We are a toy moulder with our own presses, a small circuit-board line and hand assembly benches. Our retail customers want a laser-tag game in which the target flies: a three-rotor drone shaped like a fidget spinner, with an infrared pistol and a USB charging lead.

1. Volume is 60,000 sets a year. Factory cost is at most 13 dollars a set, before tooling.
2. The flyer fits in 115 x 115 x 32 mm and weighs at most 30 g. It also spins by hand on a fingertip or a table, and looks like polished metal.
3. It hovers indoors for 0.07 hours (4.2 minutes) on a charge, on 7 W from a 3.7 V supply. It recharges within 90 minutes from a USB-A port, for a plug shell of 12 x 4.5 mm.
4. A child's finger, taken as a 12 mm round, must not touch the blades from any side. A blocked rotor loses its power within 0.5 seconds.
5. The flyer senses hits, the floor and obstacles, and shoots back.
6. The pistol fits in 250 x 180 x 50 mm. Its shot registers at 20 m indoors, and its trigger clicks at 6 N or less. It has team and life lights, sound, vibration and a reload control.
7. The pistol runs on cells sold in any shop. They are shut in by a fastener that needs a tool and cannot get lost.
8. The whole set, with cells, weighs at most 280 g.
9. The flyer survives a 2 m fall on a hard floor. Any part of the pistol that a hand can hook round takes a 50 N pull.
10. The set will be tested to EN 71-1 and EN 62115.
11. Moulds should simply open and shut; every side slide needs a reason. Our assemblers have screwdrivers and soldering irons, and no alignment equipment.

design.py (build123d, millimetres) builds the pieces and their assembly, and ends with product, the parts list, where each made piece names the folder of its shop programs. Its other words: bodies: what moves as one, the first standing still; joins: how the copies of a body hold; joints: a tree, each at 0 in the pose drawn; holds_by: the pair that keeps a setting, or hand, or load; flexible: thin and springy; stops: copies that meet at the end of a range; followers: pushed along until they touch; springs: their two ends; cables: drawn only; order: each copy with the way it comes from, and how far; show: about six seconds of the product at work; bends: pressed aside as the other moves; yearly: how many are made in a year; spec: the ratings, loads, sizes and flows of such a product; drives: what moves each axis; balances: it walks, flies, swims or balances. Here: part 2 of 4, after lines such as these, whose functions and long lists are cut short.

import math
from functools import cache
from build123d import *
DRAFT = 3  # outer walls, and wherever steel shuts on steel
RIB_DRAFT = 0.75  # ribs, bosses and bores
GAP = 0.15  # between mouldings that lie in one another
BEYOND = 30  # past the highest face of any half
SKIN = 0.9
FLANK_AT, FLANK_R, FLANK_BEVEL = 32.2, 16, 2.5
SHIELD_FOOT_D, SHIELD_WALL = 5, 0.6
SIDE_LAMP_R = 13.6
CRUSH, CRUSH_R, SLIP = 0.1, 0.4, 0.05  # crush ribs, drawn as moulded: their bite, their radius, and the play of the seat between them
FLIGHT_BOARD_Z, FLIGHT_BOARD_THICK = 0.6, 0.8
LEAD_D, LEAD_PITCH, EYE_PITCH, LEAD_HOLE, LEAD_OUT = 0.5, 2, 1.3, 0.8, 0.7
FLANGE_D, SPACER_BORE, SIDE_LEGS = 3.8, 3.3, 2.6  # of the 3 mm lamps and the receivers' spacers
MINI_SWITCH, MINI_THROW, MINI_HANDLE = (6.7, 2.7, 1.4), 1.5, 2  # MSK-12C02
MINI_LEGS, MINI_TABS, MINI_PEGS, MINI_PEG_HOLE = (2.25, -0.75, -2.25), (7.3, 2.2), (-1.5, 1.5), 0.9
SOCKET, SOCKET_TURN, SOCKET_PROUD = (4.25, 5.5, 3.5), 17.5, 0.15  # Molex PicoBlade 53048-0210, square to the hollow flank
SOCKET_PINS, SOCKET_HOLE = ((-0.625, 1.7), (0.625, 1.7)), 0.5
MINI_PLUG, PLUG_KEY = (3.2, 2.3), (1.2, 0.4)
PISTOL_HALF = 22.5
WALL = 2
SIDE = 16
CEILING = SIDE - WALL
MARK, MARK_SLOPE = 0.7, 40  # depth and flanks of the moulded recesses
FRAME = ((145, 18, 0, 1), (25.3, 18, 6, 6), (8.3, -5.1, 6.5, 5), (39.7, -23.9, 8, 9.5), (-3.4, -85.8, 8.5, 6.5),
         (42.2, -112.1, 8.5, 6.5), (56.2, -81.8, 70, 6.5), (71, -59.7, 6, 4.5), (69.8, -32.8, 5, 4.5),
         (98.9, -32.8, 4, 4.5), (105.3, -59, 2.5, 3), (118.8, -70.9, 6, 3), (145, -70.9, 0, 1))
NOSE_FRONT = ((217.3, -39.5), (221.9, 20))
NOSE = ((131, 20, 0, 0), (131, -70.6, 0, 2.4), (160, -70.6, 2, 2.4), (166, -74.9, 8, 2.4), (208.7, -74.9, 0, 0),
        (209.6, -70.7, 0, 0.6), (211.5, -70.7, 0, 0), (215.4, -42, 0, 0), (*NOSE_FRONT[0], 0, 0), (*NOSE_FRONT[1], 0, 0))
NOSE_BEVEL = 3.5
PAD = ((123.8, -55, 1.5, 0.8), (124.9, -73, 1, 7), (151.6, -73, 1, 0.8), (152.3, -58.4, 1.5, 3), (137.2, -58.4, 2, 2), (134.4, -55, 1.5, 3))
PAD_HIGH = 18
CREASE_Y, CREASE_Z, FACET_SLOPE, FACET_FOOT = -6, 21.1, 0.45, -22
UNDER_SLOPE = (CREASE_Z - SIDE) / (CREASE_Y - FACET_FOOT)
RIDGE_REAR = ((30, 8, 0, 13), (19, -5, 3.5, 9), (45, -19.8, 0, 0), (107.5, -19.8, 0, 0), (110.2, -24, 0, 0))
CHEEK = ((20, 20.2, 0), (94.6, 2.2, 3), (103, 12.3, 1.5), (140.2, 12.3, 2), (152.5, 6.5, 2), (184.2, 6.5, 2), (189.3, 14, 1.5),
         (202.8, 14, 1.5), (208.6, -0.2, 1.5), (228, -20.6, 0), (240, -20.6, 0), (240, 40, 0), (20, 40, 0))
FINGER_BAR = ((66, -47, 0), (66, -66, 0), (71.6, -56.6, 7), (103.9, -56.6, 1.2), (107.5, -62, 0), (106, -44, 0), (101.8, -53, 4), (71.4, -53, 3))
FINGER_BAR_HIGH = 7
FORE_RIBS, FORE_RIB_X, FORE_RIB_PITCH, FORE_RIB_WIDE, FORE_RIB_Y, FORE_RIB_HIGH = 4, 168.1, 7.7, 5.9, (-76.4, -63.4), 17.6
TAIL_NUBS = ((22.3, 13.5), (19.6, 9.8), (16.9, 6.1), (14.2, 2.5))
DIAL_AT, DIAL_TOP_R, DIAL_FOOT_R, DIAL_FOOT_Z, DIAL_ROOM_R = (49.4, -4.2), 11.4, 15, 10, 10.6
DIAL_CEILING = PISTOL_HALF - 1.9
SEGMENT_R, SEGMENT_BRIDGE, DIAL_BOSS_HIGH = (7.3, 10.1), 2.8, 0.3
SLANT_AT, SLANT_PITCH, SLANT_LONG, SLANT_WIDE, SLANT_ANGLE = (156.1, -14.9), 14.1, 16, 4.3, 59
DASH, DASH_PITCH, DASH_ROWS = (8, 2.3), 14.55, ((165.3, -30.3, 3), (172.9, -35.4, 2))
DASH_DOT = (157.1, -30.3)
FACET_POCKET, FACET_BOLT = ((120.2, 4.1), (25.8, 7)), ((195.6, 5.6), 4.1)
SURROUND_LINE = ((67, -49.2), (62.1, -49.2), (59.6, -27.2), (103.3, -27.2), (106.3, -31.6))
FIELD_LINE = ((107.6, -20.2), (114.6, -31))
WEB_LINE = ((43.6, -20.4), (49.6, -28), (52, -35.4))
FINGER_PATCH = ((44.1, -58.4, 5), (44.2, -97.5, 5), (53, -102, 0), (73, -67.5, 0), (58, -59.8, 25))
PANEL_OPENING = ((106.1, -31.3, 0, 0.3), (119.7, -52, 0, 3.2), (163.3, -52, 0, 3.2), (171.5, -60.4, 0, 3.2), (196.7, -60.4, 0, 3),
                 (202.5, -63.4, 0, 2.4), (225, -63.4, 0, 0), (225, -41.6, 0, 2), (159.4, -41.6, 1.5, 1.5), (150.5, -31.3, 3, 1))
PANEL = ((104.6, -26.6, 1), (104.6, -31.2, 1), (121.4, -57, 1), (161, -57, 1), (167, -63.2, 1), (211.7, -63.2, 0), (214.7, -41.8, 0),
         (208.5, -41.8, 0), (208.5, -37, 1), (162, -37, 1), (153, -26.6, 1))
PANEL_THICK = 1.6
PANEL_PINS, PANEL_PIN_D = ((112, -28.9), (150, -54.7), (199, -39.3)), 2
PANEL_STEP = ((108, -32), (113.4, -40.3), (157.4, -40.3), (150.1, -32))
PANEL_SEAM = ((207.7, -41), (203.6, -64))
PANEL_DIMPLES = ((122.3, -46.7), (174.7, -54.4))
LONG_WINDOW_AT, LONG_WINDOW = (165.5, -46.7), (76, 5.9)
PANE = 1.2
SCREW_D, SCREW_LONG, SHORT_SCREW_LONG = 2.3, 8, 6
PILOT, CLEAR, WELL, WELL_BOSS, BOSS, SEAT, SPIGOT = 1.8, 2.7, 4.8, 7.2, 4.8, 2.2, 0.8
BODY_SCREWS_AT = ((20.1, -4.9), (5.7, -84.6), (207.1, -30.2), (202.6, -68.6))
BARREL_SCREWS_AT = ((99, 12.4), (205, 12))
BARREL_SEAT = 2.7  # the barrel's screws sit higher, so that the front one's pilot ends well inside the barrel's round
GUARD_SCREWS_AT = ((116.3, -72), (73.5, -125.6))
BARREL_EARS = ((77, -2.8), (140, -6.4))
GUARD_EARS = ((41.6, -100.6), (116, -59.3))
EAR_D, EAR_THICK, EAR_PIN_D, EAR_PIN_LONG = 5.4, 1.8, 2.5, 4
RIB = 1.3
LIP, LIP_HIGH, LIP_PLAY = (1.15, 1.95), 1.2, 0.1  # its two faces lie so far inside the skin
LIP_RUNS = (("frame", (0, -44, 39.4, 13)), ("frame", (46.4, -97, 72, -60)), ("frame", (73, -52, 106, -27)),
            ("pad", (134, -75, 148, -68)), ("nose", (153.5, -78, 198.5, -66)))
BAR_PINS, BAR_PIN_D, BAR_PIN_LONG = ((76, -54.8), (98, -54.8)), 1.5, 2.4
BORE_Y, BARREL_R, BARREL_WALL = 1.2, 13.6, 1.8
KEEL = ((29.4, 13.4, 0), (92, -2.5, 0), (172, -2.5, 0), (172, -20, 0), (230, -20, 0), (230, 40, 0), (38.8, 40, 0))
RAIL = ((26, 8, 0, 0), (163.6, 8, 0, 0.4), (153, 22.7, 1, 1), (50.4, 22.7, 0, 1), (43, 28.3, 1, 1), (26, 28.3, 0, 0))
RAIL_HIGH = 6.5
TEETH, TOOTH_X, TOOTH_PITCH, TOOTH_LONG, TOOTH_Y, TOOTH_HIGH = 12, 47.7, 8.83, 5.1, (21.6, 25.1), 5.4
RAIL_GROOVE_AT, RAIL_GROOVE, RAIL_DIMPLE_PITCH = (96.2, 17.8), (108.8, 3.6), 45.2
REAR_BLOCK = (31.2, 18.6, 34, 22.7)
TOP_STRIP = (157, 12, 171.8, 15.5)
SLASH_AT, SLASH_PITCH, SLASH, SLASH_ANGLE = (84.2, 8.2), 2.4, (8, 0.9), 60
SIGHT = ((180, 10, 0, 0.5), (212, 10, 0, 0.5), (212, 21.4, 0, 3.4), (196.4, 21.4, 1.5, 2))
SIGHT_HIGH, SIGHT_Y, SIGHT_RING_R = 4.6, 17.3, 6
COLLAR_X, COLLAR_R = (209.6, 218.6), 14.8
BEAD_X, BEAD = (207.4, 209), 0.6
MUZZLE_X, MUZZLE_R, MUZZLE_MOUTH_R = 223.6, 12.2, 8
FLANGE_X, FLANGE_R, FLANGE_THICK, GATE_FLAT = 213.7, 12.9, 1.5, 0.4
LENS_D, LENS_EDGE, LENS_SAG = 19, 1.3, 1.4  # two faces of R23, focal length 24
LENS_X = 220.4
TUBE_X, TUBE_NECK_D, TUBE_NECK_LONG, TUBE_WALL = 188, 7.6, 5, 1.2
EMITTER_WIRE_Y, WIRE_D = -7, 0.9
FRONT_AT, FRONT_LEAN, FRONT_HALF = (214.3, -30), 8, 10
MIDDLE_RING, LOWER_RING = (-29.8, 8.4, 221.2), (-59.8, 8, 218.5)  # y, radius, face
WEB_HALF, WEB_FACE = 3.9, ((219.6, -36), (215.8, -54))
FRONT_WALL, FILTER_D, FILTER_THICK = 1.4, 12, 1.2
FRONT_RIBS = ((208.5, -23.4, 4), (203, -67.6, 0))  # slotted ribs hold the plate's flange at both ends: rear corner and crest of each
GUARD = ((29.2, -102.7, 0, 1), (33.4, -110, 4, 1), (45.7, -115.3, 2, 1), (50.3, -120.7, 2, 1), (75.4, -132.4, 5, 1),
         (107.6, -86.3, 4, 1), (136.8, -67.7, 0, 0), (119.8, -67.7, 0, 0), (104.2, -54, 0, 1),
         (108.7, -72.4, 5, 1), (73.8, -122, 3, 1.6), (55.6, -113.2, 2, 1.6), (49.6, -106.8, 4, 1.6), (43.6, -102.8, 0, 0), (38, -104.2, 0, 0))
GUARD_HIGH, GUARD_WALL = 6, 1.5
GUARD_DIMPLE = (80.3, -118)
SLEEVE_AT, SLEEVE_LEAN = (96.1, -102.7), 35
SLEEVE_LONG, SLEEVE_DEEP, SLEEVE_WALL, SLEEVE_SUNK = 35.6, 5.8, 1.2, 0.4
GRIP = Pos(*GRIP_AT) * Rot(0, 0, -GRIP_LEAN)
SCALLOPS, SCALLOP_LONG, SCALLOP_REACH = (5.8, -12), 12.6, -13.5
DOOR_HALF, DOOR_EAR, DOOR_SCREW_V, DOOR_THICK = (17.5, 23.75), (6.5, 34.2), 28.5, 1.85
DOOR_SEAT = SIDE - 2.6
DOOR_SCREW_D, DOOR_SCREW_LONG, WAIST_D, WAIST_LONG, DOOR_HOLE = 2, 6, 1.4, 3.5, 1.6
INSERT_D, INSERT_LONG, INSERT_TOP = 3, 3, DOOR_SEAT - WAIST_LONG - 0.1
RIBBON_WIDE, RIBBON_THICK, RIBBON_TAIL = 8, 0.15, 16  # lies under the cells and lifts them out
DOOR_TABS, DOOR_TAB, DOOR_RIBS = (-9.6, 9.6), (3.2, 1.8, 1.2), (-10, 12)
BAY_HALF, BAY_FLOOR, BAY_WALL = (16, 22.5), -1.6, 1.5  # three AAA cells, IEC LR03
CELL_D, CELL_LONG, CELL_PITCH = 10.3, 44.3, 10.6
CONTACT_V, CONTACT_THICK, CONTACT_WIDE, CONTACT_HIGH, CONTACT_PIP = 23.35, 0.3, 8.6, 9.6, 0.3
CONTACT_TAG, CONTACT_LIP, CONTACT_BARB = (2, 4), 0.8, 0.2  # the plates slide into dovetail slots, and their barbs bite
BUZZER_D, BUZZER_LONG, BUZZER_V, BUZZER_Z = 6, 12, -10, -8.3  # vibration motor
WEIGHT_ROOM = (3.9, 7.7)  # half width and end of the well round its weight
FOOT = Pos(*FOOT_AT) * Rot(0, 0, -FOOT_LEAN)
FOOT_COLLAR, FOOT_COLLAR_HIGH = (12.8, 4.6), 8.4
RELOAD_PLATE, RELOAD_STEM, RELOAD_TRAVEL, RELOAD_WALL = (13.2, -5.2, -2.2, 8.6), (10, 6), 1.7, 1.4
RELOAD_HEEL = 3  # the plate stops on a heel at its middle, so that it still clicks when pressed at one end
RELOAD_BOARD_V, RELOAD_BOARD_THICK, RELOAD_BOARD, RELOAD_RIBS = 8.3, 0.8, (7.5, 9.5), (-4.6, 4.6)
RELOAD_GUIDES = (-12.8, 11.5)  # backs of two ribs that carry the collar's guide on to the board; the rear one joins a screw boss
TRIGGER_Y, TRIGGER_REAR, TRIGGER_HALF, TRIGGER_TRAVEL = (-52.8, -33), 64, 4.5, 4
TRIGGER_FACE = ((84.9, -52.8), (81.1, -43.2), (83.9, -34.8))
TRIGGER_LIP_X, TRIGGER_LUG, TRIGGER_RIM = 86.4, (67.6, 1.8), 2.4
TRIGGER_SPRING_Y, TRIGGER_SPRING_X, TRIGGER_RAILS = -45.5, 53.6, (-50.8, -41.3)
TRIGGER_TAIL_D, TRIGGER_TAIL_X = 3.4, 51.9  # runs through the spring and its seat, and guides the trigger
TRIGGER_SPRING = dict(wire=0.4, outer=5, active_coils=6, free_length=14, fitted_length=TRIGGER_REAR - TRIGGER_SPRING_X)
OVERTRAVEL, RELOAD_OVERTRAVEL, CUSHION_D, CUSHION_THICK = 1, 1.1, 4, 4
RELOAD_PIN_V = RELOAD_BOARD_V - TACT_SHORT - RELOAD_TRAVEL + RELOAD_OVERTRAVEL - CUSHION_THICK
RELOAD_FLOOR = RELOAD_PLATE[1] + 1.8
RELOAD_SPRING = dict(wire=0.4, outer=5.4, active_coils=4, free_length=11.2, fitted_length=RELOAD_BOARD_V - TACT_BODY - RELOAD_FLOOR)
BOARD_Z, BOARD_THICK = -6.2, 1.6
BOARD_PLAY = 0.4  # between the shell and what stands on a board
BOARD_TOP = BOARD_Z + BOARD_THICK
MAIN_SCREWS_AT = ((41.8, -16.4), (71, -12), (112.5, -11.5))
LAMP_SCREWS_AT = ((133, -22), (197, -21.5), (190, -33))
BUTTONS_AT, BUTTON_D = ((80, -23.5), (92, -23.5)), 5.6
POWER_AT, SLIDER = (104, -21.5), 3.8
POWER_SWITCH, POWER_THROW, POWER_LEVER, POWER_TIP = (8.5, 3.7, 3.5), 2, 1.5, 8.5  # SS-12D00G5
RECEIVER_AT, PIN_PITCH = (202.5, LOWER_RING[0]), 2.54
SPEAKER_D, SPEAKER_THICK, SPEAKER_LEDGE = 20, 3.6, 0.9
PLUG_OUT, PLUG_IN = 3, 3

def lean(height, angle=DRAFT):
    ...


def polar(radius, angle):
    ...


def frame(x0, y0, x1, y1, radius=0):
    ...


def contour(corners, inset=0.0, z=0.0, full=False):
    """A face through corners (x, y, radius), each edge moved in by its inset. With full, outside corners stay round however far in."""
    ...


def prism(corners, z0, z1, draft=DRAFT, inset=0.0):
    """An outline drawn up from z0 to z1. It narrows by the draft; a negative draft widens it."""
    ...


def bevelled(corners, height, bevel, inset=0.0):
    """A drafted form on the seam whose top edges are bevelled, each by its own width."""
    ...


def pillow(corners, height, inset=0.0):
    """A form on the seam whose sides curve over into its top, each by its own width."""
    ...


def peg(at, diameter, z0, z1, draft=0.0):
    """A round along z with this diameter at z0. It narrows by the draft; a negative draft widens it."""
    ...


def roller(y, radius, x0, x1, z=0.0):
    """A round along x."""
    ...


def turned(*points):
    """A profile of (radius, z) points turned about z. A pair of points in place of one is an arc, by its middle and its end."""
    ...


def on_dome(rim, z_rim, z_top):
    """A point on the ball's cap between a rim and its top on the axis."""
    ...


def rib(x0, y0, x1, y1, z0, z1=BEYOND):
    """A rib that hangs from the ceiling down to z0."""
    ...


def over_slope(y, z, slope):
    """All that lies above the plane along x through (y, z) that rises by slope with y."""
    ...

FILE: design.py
def make_side_shield():
    """A cup over a side emitter's base and flange, out to the shell's wall; z = 0 is its floor, which the leads pierce."""
    bore, rim, mouth = FLANGE_D / 2 - CRUSH, SHIELD_FOOT_D / 2, FLANK_AT - FLANK_R - SKIN - SIDE_LAMP_R - 0.35
    with BuildPart() as shield:
        add(turned((0, -SHIELD_WALL), (rim - 0.1, -SHIELD_WALL), (rim, mouth), (bore + 0.15, mouth), (bore, mouth - 0.3), (bore, 0), (0, 0)))
        with GridLocations(0, LEAD_PITCH, 1, 2):
            Box(LEAD_D, LEAD_D, SHIELD_WALL, align=(Align.CENTER, Align.CENTER, Align.MAX), mode=Mode.SUBTRACT)
    return shield.part


def make_mini_switch():
    long, deep, high = MINI_SWITCH
    with BuildPart() as part:
        Box(long, deep, high, align=(Align.CENTER, Align.CENTER, Align.MAX))
        with Locations((0, -deep / 2, -high / 2)):
            Box(1.3 + MINI_THROW, 2.4, 0.86, mode=Mode.SUBTRACT)
        with GridLocations(*MINI_TABS, 2, 2):
            Box(MINI_TABS[0] - long, 0.5, 0.15, align=(Align.CENTER, Align.CENTER, Align.MAX))
        with Locations([(x, deep / 2) for x in MINI_LEGS]):
            Box(0.4, 0.7, 0.15, align=(Align.CENTER, Align.MIN, Align.MAX))
        add([peg((x, 0), MINI_PEG_HOLE - 0.15, 0, 0.5) for x in MINI_PEGS])
    return part.part


def make_mini_switch_lever():
    with BuildPart() as part:
        with Locations((0, 1.17 - MINI_SWITCH[1] / 2, -MINI_SWITCH[2] / 2)):
            Box(1.3, 1.17 + MINI_HANDLE, 0.8, align=(Align.CENTER, Align.MAX, Align.CENTER))
    return part.part


def make_charging_socket():
    wide, deep, high = SOCKET
    with BuildPart() as part:
        Box(wide, deep, high, align=(Align.CENTER, Align.CENTER, Align.MAX))
        with Locations((0, -deep / 2, -high / 2)):
            Box(MINI_PLUG[0] + 0.1, 2 * PLUG_OUT, MINI_PLUG[1] + 0.1, mode=Mode.SUBTRACT)
            Box(PLUG_KEY[0] + 0.1, 2 * PLUG_OUT, MINI_PLUG[1] / 2 + PLUG_KEY[1] + 0.05, align=(Align.CENTER, Align.CENTER, Align.MAX),
                mode=Mode.SUBTRACT)
        with Locations([(x, PLUG_OUT - deep / 2, -high / 2) for x, _ in SOCKET_PINS]):
            Box(0.3, 2.2, 0.5, align=(Align.CENTER, Align.MAX, Align.CENTER))
        with Locations(SOCKET_PINS):
            Box(0.3, 0.3, FLIGHT_BOARD_THICK + LEAD_OUT, align=(Align.CENTER, Align.CENTER, Align.MIN))
    return part.part


def tapping_screw(d, length):
    """A pan-head screw for plastics; z = 0 is the face under its head."""
    head, high = 0.95 * d, 0.83 * d
    with BuildPart() as screw:
        add(turned((0, -length), (0.1 * d, -length), (d / 2, 0.8 * d - length), (d / 2, 0), (head, 0), (head, 0.46 * d),
                   ((0.86 * d, 0.68 * d), (0.66 * d, high)), (0, high)))
        with BuildSketch(Plane.XY.offset(high)):
            Rectangle(d, 0.22 * d)
            Rectangle(0.22 * d, d)
        extrude(amount=-0.5 * d, mode=Mode.SUBTRACT)
    return screw.part


# ---------------------------------------------------------------- Pistol: forms
def upper_facet(depth=0.0):
    return over_slope(CREASE_Y, CREASE_Z - depth * math.hypot(1, FACET_SLOPE), -FACET_SLOPE)


def lower_facet(depth=0.0):
    return over_slope(CREASE_Y, CREASE_Z - depth * math.hypot(1, UNDER_SLOPE), UNDER_SLOPE)


@cache
def grip_skin():
    """Tail, grip and trigger frame, with the two scallops in the back strap and the finger patch."""
    with BuildPart() as scallops:
        for v in SCALLOPS:
            half = SCALLOP_LONG / 2
            add(GRIP * prism(((-30, v - half, 0), (SCALLOP_REACH, v - half, half - 0.5), (SCALLOP_REACH, v + half, half - 0.5), (-30, v + half, 0)),
                             -1, SIDE + 1, -1.5))
        add(pillow(FRAME, SIDE, MARK), mode=Mode.SUBTRACT)
    with BuildPart() as patch:
        add(prism(FINGER_PATCH, -1, SIDE + 1, -1.5))
        add(pillow(FRAME, SIDE, MARK / 2), mode=Mode.SUBTRACT)
    with BuildPart() as form:
        add(pillow(FRAME, SIDE))
        add([scallops.part, patch.part], mode=Mode.SUBTRACT)
    return form.part


def ridge(inset):
    """The creased swell along the slide."""
    (x0, y0), (x1, y1) = NOSE_FRONT
    front = [(x0 + (x1 - x0) * (y - y0) / (y1 - y0), y, 0, 0) for y in (RIDGE_REAR[-1][1], RIDGE_REAR[0][1])]
    corners, foot, rise = (*RIDGE_REAR, *front), SIDE - inset, 6
    insets = [inset / 2] * len(corners)
    insets[-2] = inset + lean(foot)
    with BuildPart() as form:
        loft([contour(corners, insets, foot), contour(corners, [d + lean(rise) + c[3] for d, c in zip(insets, corners)], foot + rise, True)],
             ruled=True)
        add([upper_facet(inset), lower_facet(inset)], mode=Mode.SUBTRACT)
    return form.part


@cache
def body_form(inset=0.0):
    """The white body's half as one solid, or the room that lies inset inside it."""
    with BuildPart() as form:
        add(pillow(FRAME, SIDE, inset) if inset else grip_skin())
        add(pillow(PAD, PAD_HIGH, inset))
        add(bevelled(NOSE, SIDE, NOSE_BEVEL, inset))
        add(upper_facet(inset), mode=Mode.SUBTRACT)
        add(ridge(inset))
        add(prism(CHEEK, 0, BEYOND, -DRAFT, -inset), mode=Mode.SUBTRACT)
        with Locations(DIAL_AT):
            if inset:
                add(peg((0, 0), 2 * DIAL_ROOM_R + 0.24 + WALL - inset, DIAL_FOOT_Z, DIAL_CEILING + WALL - inset, 0.6))
            else:
                add(turned((0, DIAL_FOOT_Z), (DIAL_FOOT_R, DIAL_FOOT_Z), (DIAL_TOP_R + 0.3, PISTOL_HALF - 1),
                           ((DIAL_TOP_R - 0.1, PISTOL_HALF - 0.3), (DIAL_TOP_R - 0.6, PISTOL_HALF)), (0, PISTOL_HALF)))
    return form.part


def slice_across(x0, x1, inset=0.0):
    """The drafted slice of the pistol between two places along the barrel."""
    return prism(frame(x0, -40, x1, 40), 0, COLLAR_R + 2, 1, inset)


def across(y, radius, x0, x1, inset=0.0):
    """Half a round along x whose end faces are drafted."""
    return roller(y, radius - inset, x0 - 2, x1 + 2) & slice_across(x0, x1, inset)


@cache
def barrel_form(inset=0.0):
    """The grey barrel's half with rail, sight and collar; a negative inset gives the room it needs."""
    with BuildPart() as form:
        add(across(BORE_Y, BARREL_R, 20, COLLAR_X[0] + 6.5, inset))
        add([bevelled(RAIL, RAIL_HIGH, 1, inset), pillow(SIGHT, SIGHT_HIGH, inset)])
        add(across(SIGHT_Y, SIGHT_RING_R, COLLAR_X[0], COLLAR_X[1] - 0.8, inset))
        if inset > 0:
            add(across(SIGHT_Y - inset, SIGHT_RING_R, COLLAR_X[0], COLLAR_X[1] - 0.8, inset))
        else:
            add(across(BORE_Y, COLLAR_R, COLLAR_X[0], COLLAR_X[1] + (10 if inset else 0), inset))
            add([across(BORE_Y, BARREL_R + BEAD, *BEAD_X, inset), across(SIGHT_Y, SIGHT_HIGH + BEAD, *BEAD_X, inset)])
        add(prism(KEEL, 0, COLLAR_R + 2, DRAFT, inset), mode=Mode.INTERSECT)
    return form.part


def guard_form(inset=0.0):
    return bevelled(GUARD, GUARD_HIGH, 1, inset)


def front_plane():
    return Plane((*FRONT_AT, 0), x_dir=(*polar(1, 90 - FRONT_LEAN), 0), z_dir=(*polar(1, -FRONT_LEAN), 0))


def front_opening():
    """The way out for the two lower rings and their web."""
    x0, x1 = FRONT_AT[0] - 6.5, MUZZLE_X + 2
    with BuildPart() as form:
        add([roller(y, radius + GAP, x0 + (4 if y == MIDDLE_RING[0] else 0), x1) for y, radius, _ in (MIDDLE_RING, LOWER_RING)])
        add(prism(frame(x0 + 4, LOWER_RING[0], x1, MIDDLE_RING[0]), -1, WEB_HALF + GAP, 0))
    return form.part


def panel_opening():
    with BuildPart() as form:
        loft([contour(PANEL_OPENING, 0, CEILING), contour(PANEL_OPENING, [-1.25 * c[3] - 0.15 for c in PANEL_OPENING], CEILING + 1.25 * WALL)],
             ruled=True)
    return form.part


def trigger_way():
    return prism(frame(TRIGGER_REAR - TRIGGER_TRAVEL, TRIGGER_Y[0] - 0.2, TRIGGER_LIP_X, TRIGGER_Y[1] + 0.2), 0, TRIGGER_HALF + 0.2)


def body_notches():
    """What passes through the white wall at the seam."""
    panel_return = prism(frame(COLLAR_X[0] - 3, PANEL_OPENING[5][1], MUZZLE_X, PANEL_OPENING[7][1]), 0, CEILING, DRAFT, -lean(CEILING))
    reload_way = FOOT * prism(frame(-RELOAD_STEM[0] - GAP, -1, RELOAD_STEM[0] + GAP, FOOT_COLLAR[1] + 1), 0, RELOAD_STEM[1] + 0.2)
    return [barrel_form(-GAP), guard_form(-GAP), panel_return, front_opening(), trigger_way(), reload_way]


def slants(grow, z0, z1):
    with BuildPart() as form:
        with BuildSketch(Plane.XY.offset(z0)):
            with Locations([(SLANT_AT[0] + k * SLANT_PITCH, SLANT_AT[1]) for k in range(3)]):
                SlotOverall(SLANT_LONG + 2 * grow, SLANT_WIDE + 2 * grow, rotation=SLANT_ANGLE)
        extrude(amount=z1 - z0)
    return form.part


def segments(grow, z0, z1):
    with BuildPart() as form:
        with BuildSketch(Plane.XY.offset(z0)):
            Circle(SEGMENT_R[1] + grow)
            Circle(SEGMENT_R[0] - grow, mode=Mode.SUBTRACT)
            with PolarLocations(SEGMENT_R[0], 3, 90):
                Rectangle(2 * SEGMENT_R[0] - 1, SEGMENT_BRIDGE - 2 * grow, mode=Mode.SUBTRACT)
        extrude(amount=z1 - z0)
    return form.part


def groove(points, radius, z, width=0.8):
    """A shallow line sunk into the face at z."""
    with BuildPart() as form:
        with BuildSketch(Plane.XY.offset(z - MARK / 2)):
            with BuildLine():
                FilletPolyline(*points, radius=radius) if radius else Polyline(*points)
            trace(line_width=width)
        extrude(amount=MARK, dir=(0, 0, 1))
    return form.part


def dimple(at, z):
    """A mock rivet."""
    return Pos(*at, z) * turned((0.6, 0.2), (0.6, -0.1), (0.8, -0.4), (1.1, -0.4), (1.4, 0.2))


def body_marks():
    """The recesses in the outside of the white halves."""
    with BuildPart() as flat:
        with BuildSketch(Plane.XY.offset(SIDE - MARK)):
            for x, y, count in DASH_ROWS:
                with Locations([(x + k * DASH_PITCH, y) for k in range(count)]):
                    RectangleRounded(DASH[0] - MARK, DASH[1] - MARK, 0.4)
            with Locations(DASH_DOT):
                Circle(0.7)
        extrude(amount=2 * MARK, taper=-MARK_SLOPE)
    (x, y), (long, wide) = FACET_POCKET
    with BuildPart() as pocket:
        with BuildSketch(Plane((x, y, CREASE_Z - FACET_SLOPE * (y - CREASE_Y)), x_dir=(1, 0, 0), z_dir=(0, FACET_SLOPE, 1)).offset(-MARK)):
            RectangleRounded(long - MARK, wide - MARK, 2)
        extrude(amount=2 * MARK, taper=-MARK_SLOPE)
    with BuildPart() as facet:
        with BuildSketch(Plane.XY.offset(SIDE - 4)):
            with Locations(FACET_BOLT[0]):
                Circle(FACET_BOLT[1])
                Circle(FACET_BOLT[1] - 0.8, mode=Mode.SUBTRACT)
                RegularPolygon(FACET_BOLT[1] / 2, 6, rotation=30)
        extrude(amount=8)
        add(upper_facet(MARK), mode=Mode.INTERSECT)
    x0, x1, y = PAD[1][0] + 3.6, PAD[2][0] - 1.4, -67.2
    with BuildPart() as pad:
        with BuildSketch(Plane.XY.offset(SIDE - 2)):
            with Locations((x0, y + 1.3)):
                SlotOverall(7.2, 1.5, rotation=90)
            Polygon((x1 - 9, y), (x1, y - 1.7), (x1, y + 1.7), align=None)
        extrude(amount=5)
        add(pillow(PAD, PAD_HIGH, MARK), mode=Mode.SUBTRACT)
    return [flat.part, pocket.part, facet.part, pad.part, groove(SURROUND_LINE, 5, SIDE), groove(FIELD_LINE, 0, SIDE),
            groove(WEB_LINE, 18, SIDE)]


def screw_well(at, z0=SEAT):
    return peg(at, WELL, z0, BEYOND, -0.5)


def screw_boss(at, side):
    """Right: a boss round the well, with a seat for the spigot. Left: the boss that the screw cuts into."""
    return peg(at, WELL_BOSS, 0, BEYOND, -0.5) if side > 0 else peg(at, BOSS, 0, BEYOND, -RIB_DRAFT)


def finish_screw_bosses(places, side, depth, seat=SEAT):
    """Spigots and pilots on the left, sockets and wells on the right."""
    spigot = SPIGOT + (seat - SEAT)
    for at in places:
        if side > 0:
            add([screw_well(at, seat), peg(at, CLEAR, 0, seat), peg(at, BOSS, 0, spigot)], mode=Mode.SUBTRACT)
        else:
            with Locations(at):
                add(turned((0, -spigot), (BOSS / 2 - 0.4, -spigot), (BOSS / 2 - 0.1, 0.3 - spigot), (BOSS / 2 - 0.1, 0), (0, 0)))
            add(peg(at, PILOT + lean(depth, 0.6), -spigot, depth, 0.6), mode=Mode.SUBTRACT)


def within(features, room):
    """Bosses and ribs, cut off where they meet the middle of the wall."""
    return [solid for feature in features for solid in (feature & room).solids()]


def door_outline(grow):
    (u, v), (ear, tip) = DOOR_HALF, DOOR_EAR
    corners = ((-u, -v, 1.5), (u, -v, 1.5), (u, v, 1.5), (ear, v, 1.2), (ear, tip, 4), (-ear, tip, 4), (-ear, v, 1.2), (-u, v, 1.5))
    return GRIP * prism(corners, 0, SIDE + 1, 0, -grow)


def cell_places():
    return [k * CELL_PITCH for k in (-1, 0, 1)]


def contact_places():
    """Middle, end of the bay and number of cells of each contact."""
    return ((-CELL_PITCH, 1, 1), (CELL_PITCH / 2, 1, 2), (-CELL_PITCH / 2, -1, 2), (CELL_PITCH, -1, 1))


def door_slits():
    half = DOOR_TAB[0] / 2 + 0.3
    return [GRIP * prism(frame(u - half, -DOOR_HALF[1] - DOOR_TAB[1] - 0.4, u + half, -BAY_HALF[1] - 0.4), BAY_FLOOR - BAY_WALL, CEILING, 2.2,
                         -lean(CEILING - BAY_FLOOR + BAY_WALL, 2.2))
            for u in DOOR_TABS]


def add_battery_bay():
    u, v = DOOR_HALF[0] + 1.1, DOOR_HALF[1] + 1.2
    bottom, ear = BAY_FLOOR - BAY_WALL, DOOR_EAR[0] + 1.6
    tub = GRIP * prism(frame(-u, -v, u, v, 2.4), bottom, SIDE, -RIB_DRAFT)
    shelf = GRIP * prism(frame(-ear, v - 1, ear, DOOR_EAR[1] + 1.6, 4), CEILING - BAY_WALL, SIDE, 0)
    boss = GRIP * peg((0, DOOR_SCREW_V), 2 * INSERT_D, INSERT_TOP - INSERT_LONG - 2.2, SIDE, -RIB_DRAFT)
    web = GRIP * rib(-INSERT_D + 0.6, v - 1, INSERT_D - 0.6, DOOR_SCREW_V, INSERT_TOP - INSERT_LONG - 2.2, SIDE)
    add(within([tub, shelf, boss, web], body_form(WALL * 0.7)) + [tub & prism(frame(0, -120, 80, -30), bottom, 0, 0)])
    add(door_outline(GAP) - pillow(FRAME, SIDE, DOOR_THICK + 0.05), mode=Mode.SUBTRACT)
    cuts = [prism(frame(-BAY_HALF[0], -BAY_HALF[1], BAY_HALF[0], BAY_HALF[1], 0.8), BAY_FLOOR, SIDE, -0.6)]
    for middle, end, count in contact_places():
        half, place = (CONTACT_WIDE + (count - 1) * CELL_PITCH) / 2 + SLIP, Pos(middle, end * CONTACT_V) * Rot(0, 0, 90 + 90 * end)
        neck, back = half - CONTACT_LIP, -CONTACT_THICK
        dovetail = ((half, back, 0), (half, 0.15, 0), (neck, 0.15 + CONTACT_LIP, 0))
        cuts.append(place * prism((*dovetail, *((-x, y, 0) for x, y, _ in dovetail[::-1])), BAY_FLOOR, SIDE, -0.6))
        if count == 1:
            cuts.append(place * prism(frame(-CONTACT_TAG[0] / 2 - 0.3, back, CONTACT_TAG[0] / 2 + 0.3, back + 1.2), bottom, 0, 0))
    cuts += [peg((0, DOOR_SCREW_V), WELL + 2.6, DOOR_SEAT - 1.2, SIDE), peg((0, DOOR_SCREW_V), INSERT_D + 0.3, INSERT_TOP, SIDE),
             peg((0, DOOR_SCREW_V), INSERT_D, INSERT_TOP - INSERT_LONG - 1, SIDE),
             prism(frame(-BAY_HALF[0], -RIBBON_WIDE / 2 - 0.5, BAY_HALF[0], RIBBON_WIDE / 2 + 0.5), BAY_FLOOR - RIBBON_THICK, BAY_FLOOR, 0)]
    cover = BUZZER_V + BUZZER_LONG - 3  # this rib holds the vibration motor down, and shuts the well of its weight
    add(GRIP * rib(0.4 - BUZZER_D / 2, cover, BUZZER_D / 2 - 0.4, cover + RIB, BUZZER_Z + BUZZER_D / 2 + 0.15, bottom))
    add(GRIP * peg((0, DOOR_SCREW_V), WELL + 5.2, DOOR_SEAT - 2.6, CEILING - 1))
    add([GRIP * cut for cut in cuts] + door_slits(), mode=Mode.SUBTRACT)
    nail = prism(frame(-DOOR_EAR[0], DOOR_EAR[1] - 10, DOOR_EAR[0], DOOR_EAR[1], 4), SIDE - 1.3, SIDE + 0.2, -55)
    add(GRIP * (nail & prism(frame(-DOOR_EAR[0] - 3, DOOR_EAR[1] - 3.5, DOOR_EAR[0] + 3, DOOR_EAR[1] + 4), 0, BEYOND, 0)), mode=Mode.SUBTRACT)


@cache
def body_shell():
    """What both white halves have in common."""
    with BuildPart() as shell:
        add(body_form())
        add([bevelled([(*c, 0.8) for c in FINGER_BAR], FINGER_BAR_HIGH, 1),
             FOOT * bevelled([(*c, 0.6) for c in frame(-FOOT_COLLAR[0], 0, FOOT_COLLAR[0], FOOT_COLLAR[1] + 1, 0.8)], FOOT_COLLAR_HIGH, 0.6)])
        fore_rib = [(*c, bevel) for c, bevel in zip(frame(FORE_RIB_X, FORE_RIB_Y[0], FORE_RIB_X + FORE_RIB_WIDE, FORE_RIB_Y[1]), (3, 0, 4.6, 0))]
        with Locations([(k * FORE_RIB_PITCH, 0) for k in range(FORE_RIBS)]):
            add(bevelled(fore_rib, FORE_RIB_HIGH, 3.8))
        add([peg(at, 1.8, 0, 2.6, 6) for at in TAIL_NUBS])
        add(body_form(WALL), mode=Mode.SUBTRACT)
        add(body_marks(), mode=Mode.SUBTRACT)
        add([panel_opening(), slants(0, CEILING - 1, BEYOND)], mode=Mode.SUBTRACT)

        inside = [peg(at, BOSS + 0.2, EAR_THICK + 0.1, BEYOND, -RIB_DRAFT) for at in BARREL_EARS + GUARD_EARS]
        inside += [peg(at, PANEL_PIN_D, CEILING - PANEL_THICK - 0.4, BEYOND) for at in PANEL_PINS]
        stop, y0, y1 = TRIGGER_REAR - TRIGGER_TRAVEL, TRIGGER_Y[0] - 0.2, TRIGGER_Y[1] + 0.2
        seat = TRIGGER_SPRING_X - RIB
        for y, rear in zip(TRIGGER_RAILS, (stop - 5, stop - 1.8)):  # each rail guides the trigger, and steps down to the seam as its stop
            rail = rib(rear, y - RIB / 2, TRIGGER_LUG[0] + 3, y + RIB / 2, 0)
            inside.append(rail - prism(frame(stop, y - RIB, TRIGGER_LIP_X, y + RIB), 0, TRIGGER_HALF + 0.2, RIB_DRAFT))
        inside += [rib(seat, TRIGGER_SPRING_Y - 3.2, TRIGGER_SPRING_X, TRIGGER_SPRING_Y + 3.2, 0),
                   rib(seat + 0.3, TRIGGER_SPRING_Y - RIB / 2, stop - 1, TRIGGER_SPRING_Y + RIB / 2, TRIGGER_SPRING["outer"] / 2 + 0.8)]
        inside.append(rib(TRIGGER_LUG[0] + 0.1, y0 - 2.4, TRIGGER_LUG[0] + 1.6, y1 + 2.4, 0))
        inside += [FOOT * rib(-FOOT_COLLAR[0] + 1, 3, FOOT_COLLAR[0] - 1, FOOT_COLLAR[1], 0, FOOT_COLLAR_HIGH + 3)]
        inside += [FOOT * rib(u - RIB / 2, 3, u + RIB / 2, RELOAD_BOARD_V + RELOAD_BOARD_THICK + RIB, RELOAD_STEM[1] + 1.8) for u in RELOAD_RIBS]
        inside += [rib(x, y, MUZZLE_X, y + RIB, crest) for x, y, crest in FRONT_RIBS]
        add(within(inside, body_form(WALL * 0.6)))

        cuts = [peg(at, EAR_PIN_D + 0.4, 0, CEILING - 2.4, 0.5) for at in BARREL_EARS + GUARD_EARS]
        cuts.append(roller(TRIGGER_SPRING_Y, TRIGGER_TAIL_D / 2 + GAP, seat - 1, TRIGGER_SPRING_X + 1))
        cuts.append(FOOT * prism(frame(-RELOAD_BOARD[0], RELOAD_BOARD_V - 0.1, RELOAD_BOARD[0], RELOAD_BOARD_V + RELOAD_BOARD_THICK + 0.1), 0,
                                 RELOAD_BOARD[1] + 0.1, 0))
        cuts.append(front_flange(GAP))
        add(cuts, mode=Mode.SUBTRACT)
        for notch in body_notches():
            add(notch, mode=Mode.SUBTRACT)
    return shell.part


def front_flange(grow=0.0):
    top, bottom = MIDDLE_RING[0] + MIDDLE_RING[1] + 1.4 - FRONT_AT[1], LOWER_RING[0] - LOWER_RING[1] - 0.9 - FRONT_AT[1]
    with BuildPart() as form:
        with BuildSketch(front_plane().offset(grow)):
            with Locations(((top + bottom) / 2, 0)):
                RectangleRounded(top - bottom + 2 * grow, 2 * (FRONT_HALF + grow), 6)
        extrude(amount=-FRONT_WALL - 2 * grow)
    return form.part


def seam_strips(outer, inner, z0, z1, past=0.0):
    """Strips along the seam between two depths under the skin, for the lip and its rebate."""
    outlines, strips = {"frame": FRAME, "pad": PAD, "nose": NOSE}, []
    for name, window in LIP_RUNS:
        skins = [contour(outlines[name], inset, z0, full=name != "nose") for inset in (outer, inner)]
        with BuildPart() as strip:
            extrude((skins[0] - skins[1]) & contour(frame(*window), -past, z0), amount=z1 - z0, dir=(0, 0, 1))
        strips += strip.part.solids()
    return strips


def rebate():
    return seam_strips(LIP[0] - LIP_PLAY, WALL + 0.6, 0, LIP_HIGH + 0.2, 0.4)

# ---------------------------------------------------------------- Pistol: pieces
def make_right_half():
    with BuildPart() as half:
        add(body_shell())
        x, y = BODY_SCREWS_AT[3]
        add(within([screw_boss(at, 1) for at in BODY_SCREWS_AT] + [rib(x - 2.6, y - WELL_BOSS, x + 2.6, y, 0)], body_form(WALL * 0.6)))
        finish_screw_bosses(BODY_SCREWS_AT, 1, 0)
        add(Pos(*DIAL_AT) * segments(0, DIAL_CEILING, PISTOL_HALF), mode=Mode.SUBTRACT)
        add(peg(DIAL_AT, 2 * SEGMENT_R[0] - 0.4, PISTOL_HALF, PISTOL_HALF + DIAL_BOSS_HIGH, 60))
        add(rebate() + [peg(at, BAR_PIN_D + 2 * LIP_PLAY, 0, BAR_PIN_LONG + 0.4) for at in BAR_PINS], mode=Mode.SUBTRACT)
        add_battery_bay()
    return half.part


def speaker_holes():
    return [(0, 0)] + [polar(radius, 360 * k / count) for radius, count in ((3.6, 6), (7.2, 12)) for k in range(count)]


def make_left_half():
    with BuildPart() as half:
        add(body_shell())
        inside = [screw_boss(at, -1) for at in BODY_SCREWS_AT]
        inside += [peg(at, BOSS, -BOARD_Z, BEYOND, -RIB_DRAFT) for at in MAIN_SCREWS_AT + LAMP_SCREWS_AT]
        rear, front, (side, end) = BUZZER_V + 1.5, BUZZER_V + BUZZER_LONG - 3, WEIGHT_ROOM
        brim = BAY_WALL - BAY_FLOOR + 0.25  # the battery bay's floor is the lid of the weight's well
        well = rib(-side - RIB, front, side + RIB, end + RIB, brim) - prism(frame(-side, front + RIB, side, end), brim, BEYOND, RIB_DRAFT)
        inside += [GRIP * rib(-BUZZER_D / 2 - RIB, rear, BUZZER_D / 2 + RIB, rear + RIB, -BUZZER_Z - 2), GRIP * well]
        guide, (heel, toe) = RELOAD_STEM[0] + GAP, RELOAD_GUIDES
        inside += [FOOT * rib(u0, FOOT_COLLAR[1] - 1, u1, RELOAD_BOARD_V, 0) for u0, u1 in ((heel, -guide), (guide, toe))]
        add(within(inside, body_form(WALL * 0.6)))
        finish_screw_bosses(BODY_SCREWS_AT, -1, SCREW_LONG)
        add(seam_strips(*LIP, -LIP_HIGH, 0))
        with Locations(BAR_PINS):
            add(turned((0, -BAR_PIN_LONG), (BAR_PIN_D / 2 - 0.3, -BAR_PIN_LONG), (BAR_PIN_D / 2, 0.5 - BAR_PIN_LONG), (BAR_PIN_D / 2, 0), (0, 0)))
        with Locations(DIAL_AT):
            inner, outer, ledge = SPEAKER_D / 2 - 1, DIAL_ROOM_R + 0.3, DIAL_CEILING - SPEAKER_LEDGE
            add(turned((inner, ledge), (outer, ledge), (outer, DIAL_CEILING), (inner, DIAL_CEILING)))
            add([peg(at, 2.2, DIAL_CEILING, PISTOL_HALF) for at in speaker_holes()], mode=Mode.SUBTRACT)
        cuts = [peg(at, PILOT + 0.08, -BOARD_Z, SCREW_LONG - BOARD_TOP + 0.7, 0.6) for at in MAIN_SCREWS_AT + LAMP_SCREWS_AT]
        cuts += [peg(at, BUTTON_D + 2 * BOARD_PLAY, CEILING - 1, SIDE + 2) for at in BUTTONS_AT]
        long, wide = (SLIDER + POWER_THROW) / 2 + BOARD_PLAY, SLIDER / 2 + BOARD_PLAY
        cuts.append(Pos(*POWER_AT) * prism(frame(-long, -wide, long, wide, 0.5), CEILING - 1, SIDE + 2, 0))
        cradle = BUZZER_D / 2 + 0.04
        with BuildPart(mode=Mode.PRIVATE) as bed:
            with BuildSketch(Plane.XZ.offset(-BUZZER_V)):
                with Locations((0, -BUZZER_Z)):
                    Circle(cradle)
                Polygon((-cradle - lean(-BUZZER_Z, 1), 0), (cradle + lean(-BUZZER_Z, 1), 0), (cradle, -BUZZER_Z), (-cradle, -BUZZER_Z), align=None)
            extrude(amount=-BUZZER_LONG)
        add(cuts + [GRIP * bed.part], mode=Mode.SUBTRACT)
        mirror(about=Plane.XY, mode=Mode.REPLACE)
    return half.part


def ears(places, toward):
    """Lugs whose pins stand in the hollow posts of the white halves."""
    with BuildPart() as part:
        for at, angle in zip(places, toward):
            with Locations(Pos(*at) * Rot(0, 0, angle)):
                add(prism(((-EAR_D / 2, -EAR_D / 2, EAR_D / 2 - 0.1), (4.6, -EAR_D / 2, 0), (4.6, EAR_D / 2, 0),
                           (-EAR_D / 2, EAR_D / 2, EAR_D / 2 - 0.1)), 0, EAR_THICK, DRAFT))
                radius, tip = EAR_PIN_D / 2, EAR_THICK + EAR_PIN_LONG
                add(turned((0, EAR_THICK), (radius, EAR_THICK), (radius - 0.05, tip - 0.4), (radius - 0.4, tip), (0, tip)))
    return part.part


def barrel_notches():
    """The groove for the flanges of lens tube and muzzle ring, the mouth, and the way for the emitter's wires."""
    flanges = across(BORE_Y, FLANGE_R + GAP, FLANGE_X - 0.3, FLANGE_X + 2 * FLANGE_THICK + 0.3)
    mouth = roller(BORE_Y, MUZZLE_R + GAP, FLANGE_X, MUZZLE_X + 2)
    return [flanges, mouth, roller(EMITTER_WIRE_Y, 2.1, KEEL[2][0] - 2, KEEL[2][0] + 4)]


def slashes():
    """Two slanted flutes in the barrel's side, under the rail."""
    with BuildPart() as form:
        with BuildSketch():
            with Locations([(SLASH_AT[0] + k * SLASH_PITCH, SLASH_AT[1]) for k in range(2)]):
                SlotOverall(*SLASH, rotation=SLASH_ANGLE)
        extrude(amount=BARREL_R)
        add(roller(BORE_Y, BARREL_R - MARK / 2, SLASH_AT[0] - SLASH[0], SLASH_AT[0] + SLASH[0]), mode=Mode.SUBTRACT)
    return form.part


def barrel_half(side):
    with BuildPart() as half:
        add(barrel_form())
        trim = [frame(TOOTH_X + k * TOOTH_PITCH, TOOTH_Y[0], TOOTH_X + k * TOOTH_PITCH + TOOTH_LONG, TOOTH_Y[1]) for k in range(TEETH)]
        add([bevelled([(*c, 0.9 * (k == 2)) for k, c in enumerate(tooth)], TOOTH_HIGH, 0.9) for tooth in trim])
        add([prism(frame(*REAR_BLOCK, 0.6), 0, 3), prism(frame(*TOP_STRIP, 0.8), 0, 4.4)])
        add(ears(BARREL_EARS, (75, 90)))
        add(barrel_form(BARREL_WALL), mode=Mode.SUBTRACT)
        with BuildSketch(Plane.XY.offset(RAIL_HIGH - MARK)):
            with Locations(RAIL_GROOVE_AT):
                SlotOverall(*(size - MARK for size in RAIL_GROOVE))
        extrude(amount=2 * MARK, taper=-MARK_SLOPE, mode=Mode.SUBTRACT)
        add([peg((RAIL_GROOVE_AT[0] - 1.4 + k * RAIL_DIMPLE_PITCH, RAIL_GROOVE_AT[1]), 2.2, RAIL_HIGH - MARK, RAIL_HIGH - 0.1, MARK_SLOPE)
             for k in (-1, 0, 1)])
        add(slashes(), mode=Mode.SUBTRACT)
        inside = [screw_boss(at, side) for at in BARREL_SCREWS_AT]
        inside += [rib(x, BORE_Y - BARREL_R, x + RIB, BORE_Y + BARREL_R, 0) for x in (TUBE_X - 1.2 - RIB, TUBE_X + 2.6)]
        add(within(inside, barrel_form(BARREL_WALL / 2)))
        finish_screw_bosses(BARREL_SCREWS_AT, side, SHORT_SCREW_LONG - BARREL_SEAT + 0.4, BARREL_SEAT)
        lead_slot = prism(frame(TUBE_X - 4, BORE_Y - 0.42, TUBE_X, BORE_Y + 0.42), 0, PIN_PITCH / 2 + LEAD_D, RIB_DRAFT)
        add([*barrel_notches(), roller(BORE_Y, TUBE_NECK_D / 2 + GAP, TUBE_X, TUBE_X + 5), lead_slot], mode=Mode.SUBTRACT)
        if side < 0:
            mirror(about=Plane.XY, mode=Mode.REPLACE)
    return half.part


def make_right_barrel():
    return barrel_half(1)


def make_left_barrel():
    return barrel_half(-1)


def sleeve_place():
    """x along the guard's bar, z outward; the origin lies on the floor of the sleeve's recess."""
    return Location(Plane((*SLEEVE_AT, 0), x_dir=(*polar(1, 90 - SLEEVE_LEAN), 0), z_dir=(*polar(1, -SLEEVE_LEAN), 0))) * Pos(0, 0, -SLEEVE_SUNK)


def guard_half(side):
    with BuildPart() as half:
        add(guard_form())
        add(ears(GUARD_EARS, (-100, -131)))
        add(guard_form(GUARD_WALL), mode=Mode.SUBTRACT)
        x, y = GUARD_SCREWS_AT[1]
        corner = [peg((x + 0.3, y - 0.9), WELL_BOSS + 0.4, 0, BEYOND, -RIB_DRAFT)] if side > 0 else []  # joins the lower boss to the walls
        add(within([screw_boss(at, side) for at in GUARD_SCREWS_AT] + corner, guard_form(GUARD_WALL / 2)))
        finish_screw_bosses(GUARD_SCREWS_AT, side, SHORT_SCREW_LONG - SEAT + 0.9)
        recess = Pos(*SLEEVE_AT) * Rot(0, 0, -SLEEVE_LEAN) * prism(frame(-SLEEVE_SUNK, -SLEEVE_LONG / 2 - GAP, 3, SLEEVE_LONG / 2 + GAP), 0,
                                                                   GUARD_HIGH, -0.6)
        add([recess, dimple(GUARD_DIMPLE, GUARD_HIGH)], mode=Mode.SUBTRACT)
        if side < 0:
            mirror(about=Plane.XY, mode=Mode.REPLACE)
    return half.part


def make_right_guard():
    return guard_half(1)


def make_left_guard():
    return guard_half(-1)


def sleeve_room():
    return prism(frame(-SLEEVE_LONG, -GUARD_HIGH - 0.3, SLEEVE_LONG, GUARD_HIGH + 0.3), SLEEVE_WALL - SLEEVE_DEEP, 0)


def make_guard_sleeve():
    half = GUARD_HIGH + SLEEVE_WALL + 0.3
    with BuildPart() as sleeve:
        add(prism(frame(-SLEEVE_LONG / 2, -half, SLEEVE_LONG / 2, half), SLEEVE_WALL - SLEEVE_DEEP, SLEEVE_WALL))
        fillet(sleeve.faces().sort_by(Axis.Z)[-1].edges().filter_by(Axis.X), 1.3)
        add(sleeve_room(), mode=Mode.SUBTRACT)
    return sleeve.part


def panel_room():
    (x0, y0, _), (x1, y1, _) = PANEL[5:7]
    run = (x1 - x0) / (y1 - y0)
    return prism(((80, y0 - 30, 0), (x0 - 30 * run, y0 - 30, 0), (x1 + 40 * run, y1 + 40, 0), (80, y1 + 40, 0)), 0, CEILING - PANEL_THICK, DRAFT,
                 PANEL_THICK - lean(CEILING))


def side_panel(side):
    with BuildPart() as panel:
        add(prism(PANEL, 0, CEILING, DRAFT, -lean(CEILING)))
        add([panel_room(), front_opening()], mode=Mode.SUBTRACT)
        with BuildSketch(Plane.XY.offset(CEILING - PANEL_THICK)):
            with Locations(LONG_WINDOW_AT):
                SlotOverall(*LONG_WINDOW)
            with Locations(PANEL_PINS):
                Circle(PANEL_PIN_D / 2 + 0.25)
        extrude(amount=PANEL_THICK, mode=Mode.SUBTRACT)
        step = prism([(*at, 0) for at in PANEL_STEP], CEILING - 0.5, CEILING + 0.1, -50)
        add([step, groove(PANEL_SEAM, 0, CEILING), *(dimple(at, CEILING) for at in PANEL_DIMPLES)], mode=Mode.SUBTRACT)
        if side < 0:
            mirror(about=Plane.XY, mode=Mode.REPLACE)
    return panel.part


def make_right_panel():
    return side_panel(1)


def make_left_panel():
    return side_panel(-1)


def make_long_window():
    """z = 0 is the face that lies against the panel."""
    long, wide = LONG_WINDOW
    with BuildPart() as window:
        with BuildSketch():
            SlotOverall(long + 2.6, wide + 2.6)
        extrude(amount=-PANE)
        with BuildSketch():
            SlotOverall(long - 2 * GAP, wide - 2 * GAP)
        extrude(amount=PANEL_THICK + 0.2)
        fillet(window.faces().sort_by(Axis.Z)[-1].edges(), 0.8)
        with BuildSketch(Plane.XY.offset(-PANE)):
            SlotOverall(long - 2.8, wide - 2.8)
        extrude(amount=PANEL_THICK + 0.1, mode=Mode.SUBTRACT)
    return window.part


def slant_window(side):
    """Three bars on a plate that lies against the inside of the lower facet."""
    x0, x1 = SLANT_AT[0] - 7, SLANT_AT[0] + 2 * SLANT_PITCH + 7
    with BuildPart() as window:
        add(prism(frame(x0, SLANT_AT[1] - 6.9, x1, SLANT_AT[1] + 8, 1.5), 0, BEYOND, 0) - lower_facet(WALL + 0.03))
        add(slants(-GAP, 0, BEYOND) - lower_facet(0.3))
        add(lower_facet(WALL + PANE), mode=Mode.INTERSECT)
        if side < 0:
            mirror(about=Plane.XY, mode=Mode.REPLACE)
    return window.part


def make_right_slant_window():
    return slant_window(1)


def make_left_slant_window():
    return slant_window(-1)


def make_indicator():
    with BuildPart() as part:
        add(peg((0, 0), 2 * SEGMENT_R[1], -PANE, 0))
        add(segments(-GAP, 0, PISTOL_HALF - DIAL_CEILING - 0.2))
    return part.part


def door_tabs(reach, z0, z1, draft=0.0, grow=0.0):
    half = DOOR_TAB[0] / 2
    return [GRIP * prism(frame(u - half, -DOOR_HALF[1] - reach, u + half, 2.4 - DOOR_HALF[1]), z0, z1, draft, -grow) for u in DOOR_TABS]


def make_battery_door():
    under = SIDE - DOOR_THICK
    with BuildPart() as door:
        add(door_outline(0) & grip_skin())
        add(pillow(FRAME, SIDE, DOOR_THICK), mode=Mode.SUBTRACT)
        add(door_tabs(DOOR_TAB[1], CEILING - 0.1 - DOOR_TAB[2], CEILING - 0.1))
        add(door_tabs(0, CEILING - 0.2, under + 0.2))
        add([GRIP * rib(-CELL_PITCH - 2, v - 0.5, CELL_PITCH + 2, v + 0.5, BAY_FLOOR + CELL_D + 0.5, under + 0.2) for v in DOOR_RIBS])
        add(GRIP * peg((0, DOOR_SCREW_V), WELL + 2.2, DOOR_SEAT - 1.2, under + 0.2))
        well = turned((0, DOOR_SEAT - 2), (DOOR_HOLE / 2, DOOR_SEAT - 2), (DOOR_HOLE / 2, DOOR_SEAT), (WELL / 2, DOOR_SEAT),
                      (WELL / 2, SIDE - 0.8), (WELL / 2 + 0.8, SIDE), (0, SIDE))
        add(GRIP * Pos(0, DOOR_SCREW_V) * well, mode=Mode.SUBTRACT)
    return door.part


def make_door_screw():
    """A waisted pan-head screw; z = 0 is the face under its head."""
    d, waist = DOOR_SCREW_D, WAIST_D / 2
    with BuildPart() as screw:
        add(turned((0, -DOOR_SCREW_LONG), (d / 2 - 0.25, -DOOR_SCREW_LONG), (d / 2, 0.25 - DOOR_SCREW_LONG), (d / 2, -WAIST_LONG),
                   (waist, -WAIST_LONG), (waist, 0), (d, 0), (d, 0.35 * d), ((0.88 * d, 0.62 * d), (0.6 * d, 0.8 * d)), (0, 0.8 * d)))
        with BuildSketch(Plane.XY.offset(0.8 * d)):
            Rectangle(d, 0.22 * d)
            Rectangle(0.22 * d, d)
        extrude(amount=-0.5 * d, mode=Mode.SUBTRACT)
    return screw.part


def make_door_insert():
    return turned((DOOR_SCREW_D / 2, -INSERT_LONG), (INSERT_D / 2, -INSERT_LONG), (INSERT_D / 2, 0), (DOOR_SCREW_D / 2, 0))


def make_pull_ribbon():
    """Stuck to the bay's floor at one end, it runs under all cells, up the far wall and back over them."""
    wall, top = BAY_HALF[0], BAY_FLOOR + CELL_D + 0.05
    with BuildPart() as ribbon:
        with BuildSketch(Plane.XZ):
            Polygon((1 - wall, BAY_FLOOR - RIBBON_THICK), (wall, BAY_FLOOR - RIBBON_THICK), (wall, top + RIBBON_THICK),
                    (wall - RIBBON_TAIL, top + RIBBON_THICK), (wall - RIBBON_TAIL, top), (wall - RIBBON_THICK, top),
                    (wall - RIBBON_THICK, BAY_FLOOR), (1 - wall, BAY_FLOOR), align=None)
        extrude(amount=RIBBON_WIDE / 2, both=True)
    return ribbon.part


def contact(poles):
    """A plated contact as sold, facing +y: a barb on each edge, a pip for each plus pole, a conical spring for each minus pole."""
    wide = CONTACT_WIDE + (len(poles) - 1) * CELL_PITCH
    fitted = 2 * CONTACT_V - CELL_LONG - CONTACT_PIP
    with BuildPart() as part:
        Box(wide, CONTACT_THICK, CONTACT_HIGH, align=(Align.CENTER, Align.MAX, Align.MIN))
        with BuildSketch(Plane.XZ):
            Polygon((-wide / 2, 2), (wide / 2, 2), (wide / 2 + CONTACT_BARB, 3.2), (-wide / 2 - CONTACT_BARB, 3.2), align=None)
        extrude(amount=CONTACT_THICK)
        if len(poles) == 1:
            Box(CONTACT_TAG[0], CONTACT_THICK, CONTACT_TAG[1], align=(Align.CENTER, Align.MAX, Align.MAX))
        for k, pole in enumerate(poles):
            with Locations(Pos((k - (len(poles) - 1) / 2) * CELL_PITCH, 0, CELL_D / 2) * Rot(-90, 0, 0)):
                if pole == "+":
                    add(turned((0, 0), (2, 0), (1.5, CONTACT_PIP), (0, CONTACT_PIP)))
                else:
                    add(turned((2.9, 0), (3.4, 0), (2, fitted), (1.5, fitted)))
    return part.part


def make_plus_contact():
    return contact("+")


def make_minus_contact():
    return contact("-")


def make_upper_bridge_contact():
    return contact("+-")


def make_lower_bridge_contact():
    return contact("-+")


def make_cell():
    rim = CELL_D / 2
    return turned((0, 0), (rim - 0.4, 0), (rim, 0.5), (rim, 42.6), (rim - 0.4, 43.1), (1.85, 43.1), (1.85, CELL_LONG), (0, CELL_LONG))


def make_trigger():
    (y0, y1), (lug_x, lug) = TRIGGER_Y, TRIGGER_LUG
    with BuildSketch() as outline:
        with BuildLine():
            Polyline(TRIGGER_FACE[2], (TRIGGER_LIP_X, y1 - 1.5), (TRIGGER_LIP_X, y1), (lug_x, y1), (lug_x, y1 + lug), (TRIGGER_REAR, y1 + lug),
                     (TRIGGER_REAR, y0 - lug), (lug_x, y0 - lug), (lug_x, y0), TRIGGER_FACE[0])
            ThreePointArc(*TRIGGER_FACE)
        make_face()
    recess = frame(TRIGGER_REAR + TRIGGER_RIM - 0.4, y0 + TRIGGER_RIM, TRIGGER_FACE[1][0] - 3, y1 - TRIGGER_RIM + 0.6, 1.5)
    with BuildPart() as trigger:
        extrude(outline.sketch, amount=TRIGGER_HALF, taper=DRAFT)
        add(prism(recess, 1.2, TRIGGER_HALF, -2), mode=Mode.SUBTRACT)
        mirror(about=Plane.XY)
        add(roller(TRIGGER_SPRING_Y, TRIGGER_TAIL_D / 2, TRIGGER_TAIL_X, TRIGGER_REAR + 1))
    return trigger.part


def coil(spring):
    radius = spring["outer"] / 2
    return turned((radius - spring["wire"], 0), (radius, 0), (radius, spring["fitted_length"]), (radius - spring["wire"], spring["fitted_length"]))


def make_trigger_spring():
    return coil(TRIGGER_SPRING)


def make_reload_spring():
    return coil(RELOAD_SPRING)


def reload_room():
    """The hollow of the reload button, open toward the grip."""
    long, high = (size - RELOAD_WALL for size in RELOAD_STEM)
    with BuildPart() as room:
        with BuildSketch(Plane.XZ.offset(-RELOAD_FLOOR)):
            RectangleRounded(2 * long - 0.3, 2 * high - 0.3, 0.8)
        extrude(amount=-BEYOND, taper=-0.8)
    return room.part


def make_reload_button():
    long, outer, inner, high = RELOAD_PLATE
    rim = RELOAD_BOARD_V - RELOAD_TRAVEL - 0.2
    with BuildPart() as button:
        add(bevelled(((-long, outer, 0.6, 0.6), (long, outer, 0.6, 0.8), (long, inner, 1.4, 0), (-long, inner, 1.4, 0.8)), high, 1))
        add(prism(frame(-RELOAD_STEM[0], inner - 1, RELOAD_STEM[0], rim + lean(RELOAD_STEM[1])), 0, RELOAD_STEM[1]))
        heel = lean(RELOAD_STEM[1]) - RELOAD_TRAVEL  # it meets the drafted collar just above the stem
        add(prism(frame(-RELOAD_HEEL / 2, inner - 1, RELOAD_HEEL / 2, heel), RELOAD_STEM[1], high - 1))
        add(prism(frame(-2 * long, rim, 2 * long, BEYOND), 0, high, -0.7), mode=Mode.SUBTRACT)
        add(prism(frame(1 - RELOAD_STEM[0], FOOT_COLLAR[1] + 0.1, RELOAD_STEM[0] - 1, rim - 0.1), RELOAD_STEM[1], RELOAD_STEM[1] + 1.4, 0.7))
        mirror(about=Plane.XY)
        add(reload_room(), mode=Mode.SUBTRACT)
        add(Rot(-90, 0, 0) * peg((0, 0), CUSHION_D + 0.3, RELOAD_FLOOR, RELOAD_PIN_V, 1))
    return button.part


def make_switch_pad():
    return peg((0, 0), CUSHION_D, 0, CUSHION_THICK)


def make_muzzle_ring():
    """z runs along the bore from the rear face of the flange."""
    face, seat = MUZZLE_X - FLANGE_X - FLANGE_THICK, LENS_X + LENS_EDGE / 2 - FLANGE_X - FLANGE_THICK
    outside = ((FLANGE_R, 0), (FLANGE_R, FLANGE_THICK), (MUZZLE_R, FLANGE_THICK), (MUZZLE_R - 0.1, face - 3.4), (MUZZLE_R - 0.7, face - 3),
               (MUZZLE_R - 0.75, face - 1.2), ((MUZZLE_R - 1.1, face - 0.35), (MUZZLE_R - 1.95, face)))
    inside = ((MUZZLE_MOUTH_R + 0.8, face), (MUZZLE_MOUTH_R, face - 0.8), (MUZZLE_MOUTH_R, seat), (LENS_D / 2 + 0.1, seat),
              (LENS_D / 2 + 0.15, seat - LENS_EDGE), (MUZZLE_R - 1.55, seat - LENS_EDGE - 0.8), (MUZZLE_R - 1.45, 0))
    with BuildPart() as ring:
        add(turned(*outside, *inside))
        # The flat keeps the gate's scar off the groove. Two pads key the lens, and leave the scar of its gate free between them.
        add(prism(frame(FLANGE_R - GATE_FLAT, -FLANGE_R, 2 * FLANGE_R, FLANGE_R), 0, face, 0), mode=Mode.SUBTRACT)
        with GridLocations(0, 4.4, 1, 2):
            add(prism(frame(LENS_D / 2 - GATE_FLAT + GAP, -0.8, LENS_D / 2 + 1, 0.8), seat - LENS_EDGE, seat + 0.2, 0))
    return ring.part


def make_lens():
    half, rim, clear = LENS_EDGE / 2, LENS_D / 2, MUZZLE_MOUTH_R - 0.1
    crown = on_dome(clear, half, half + LENS_SAG)
    with BuildPart() as lens:
        add(turned((0, -half - LENS_SAG), ((crown[0], -crown[1]), (clear, -half)), (rim, -half), (rim, half), (clear, half),
                   (crown, (0, half + LENS_SAG))))
        add(prism(frame(rim - GATE_FLAT, -rim, LENS_D, rim), -half, half, 0), mode=Mode.SUBTRACT)
    return lens.part
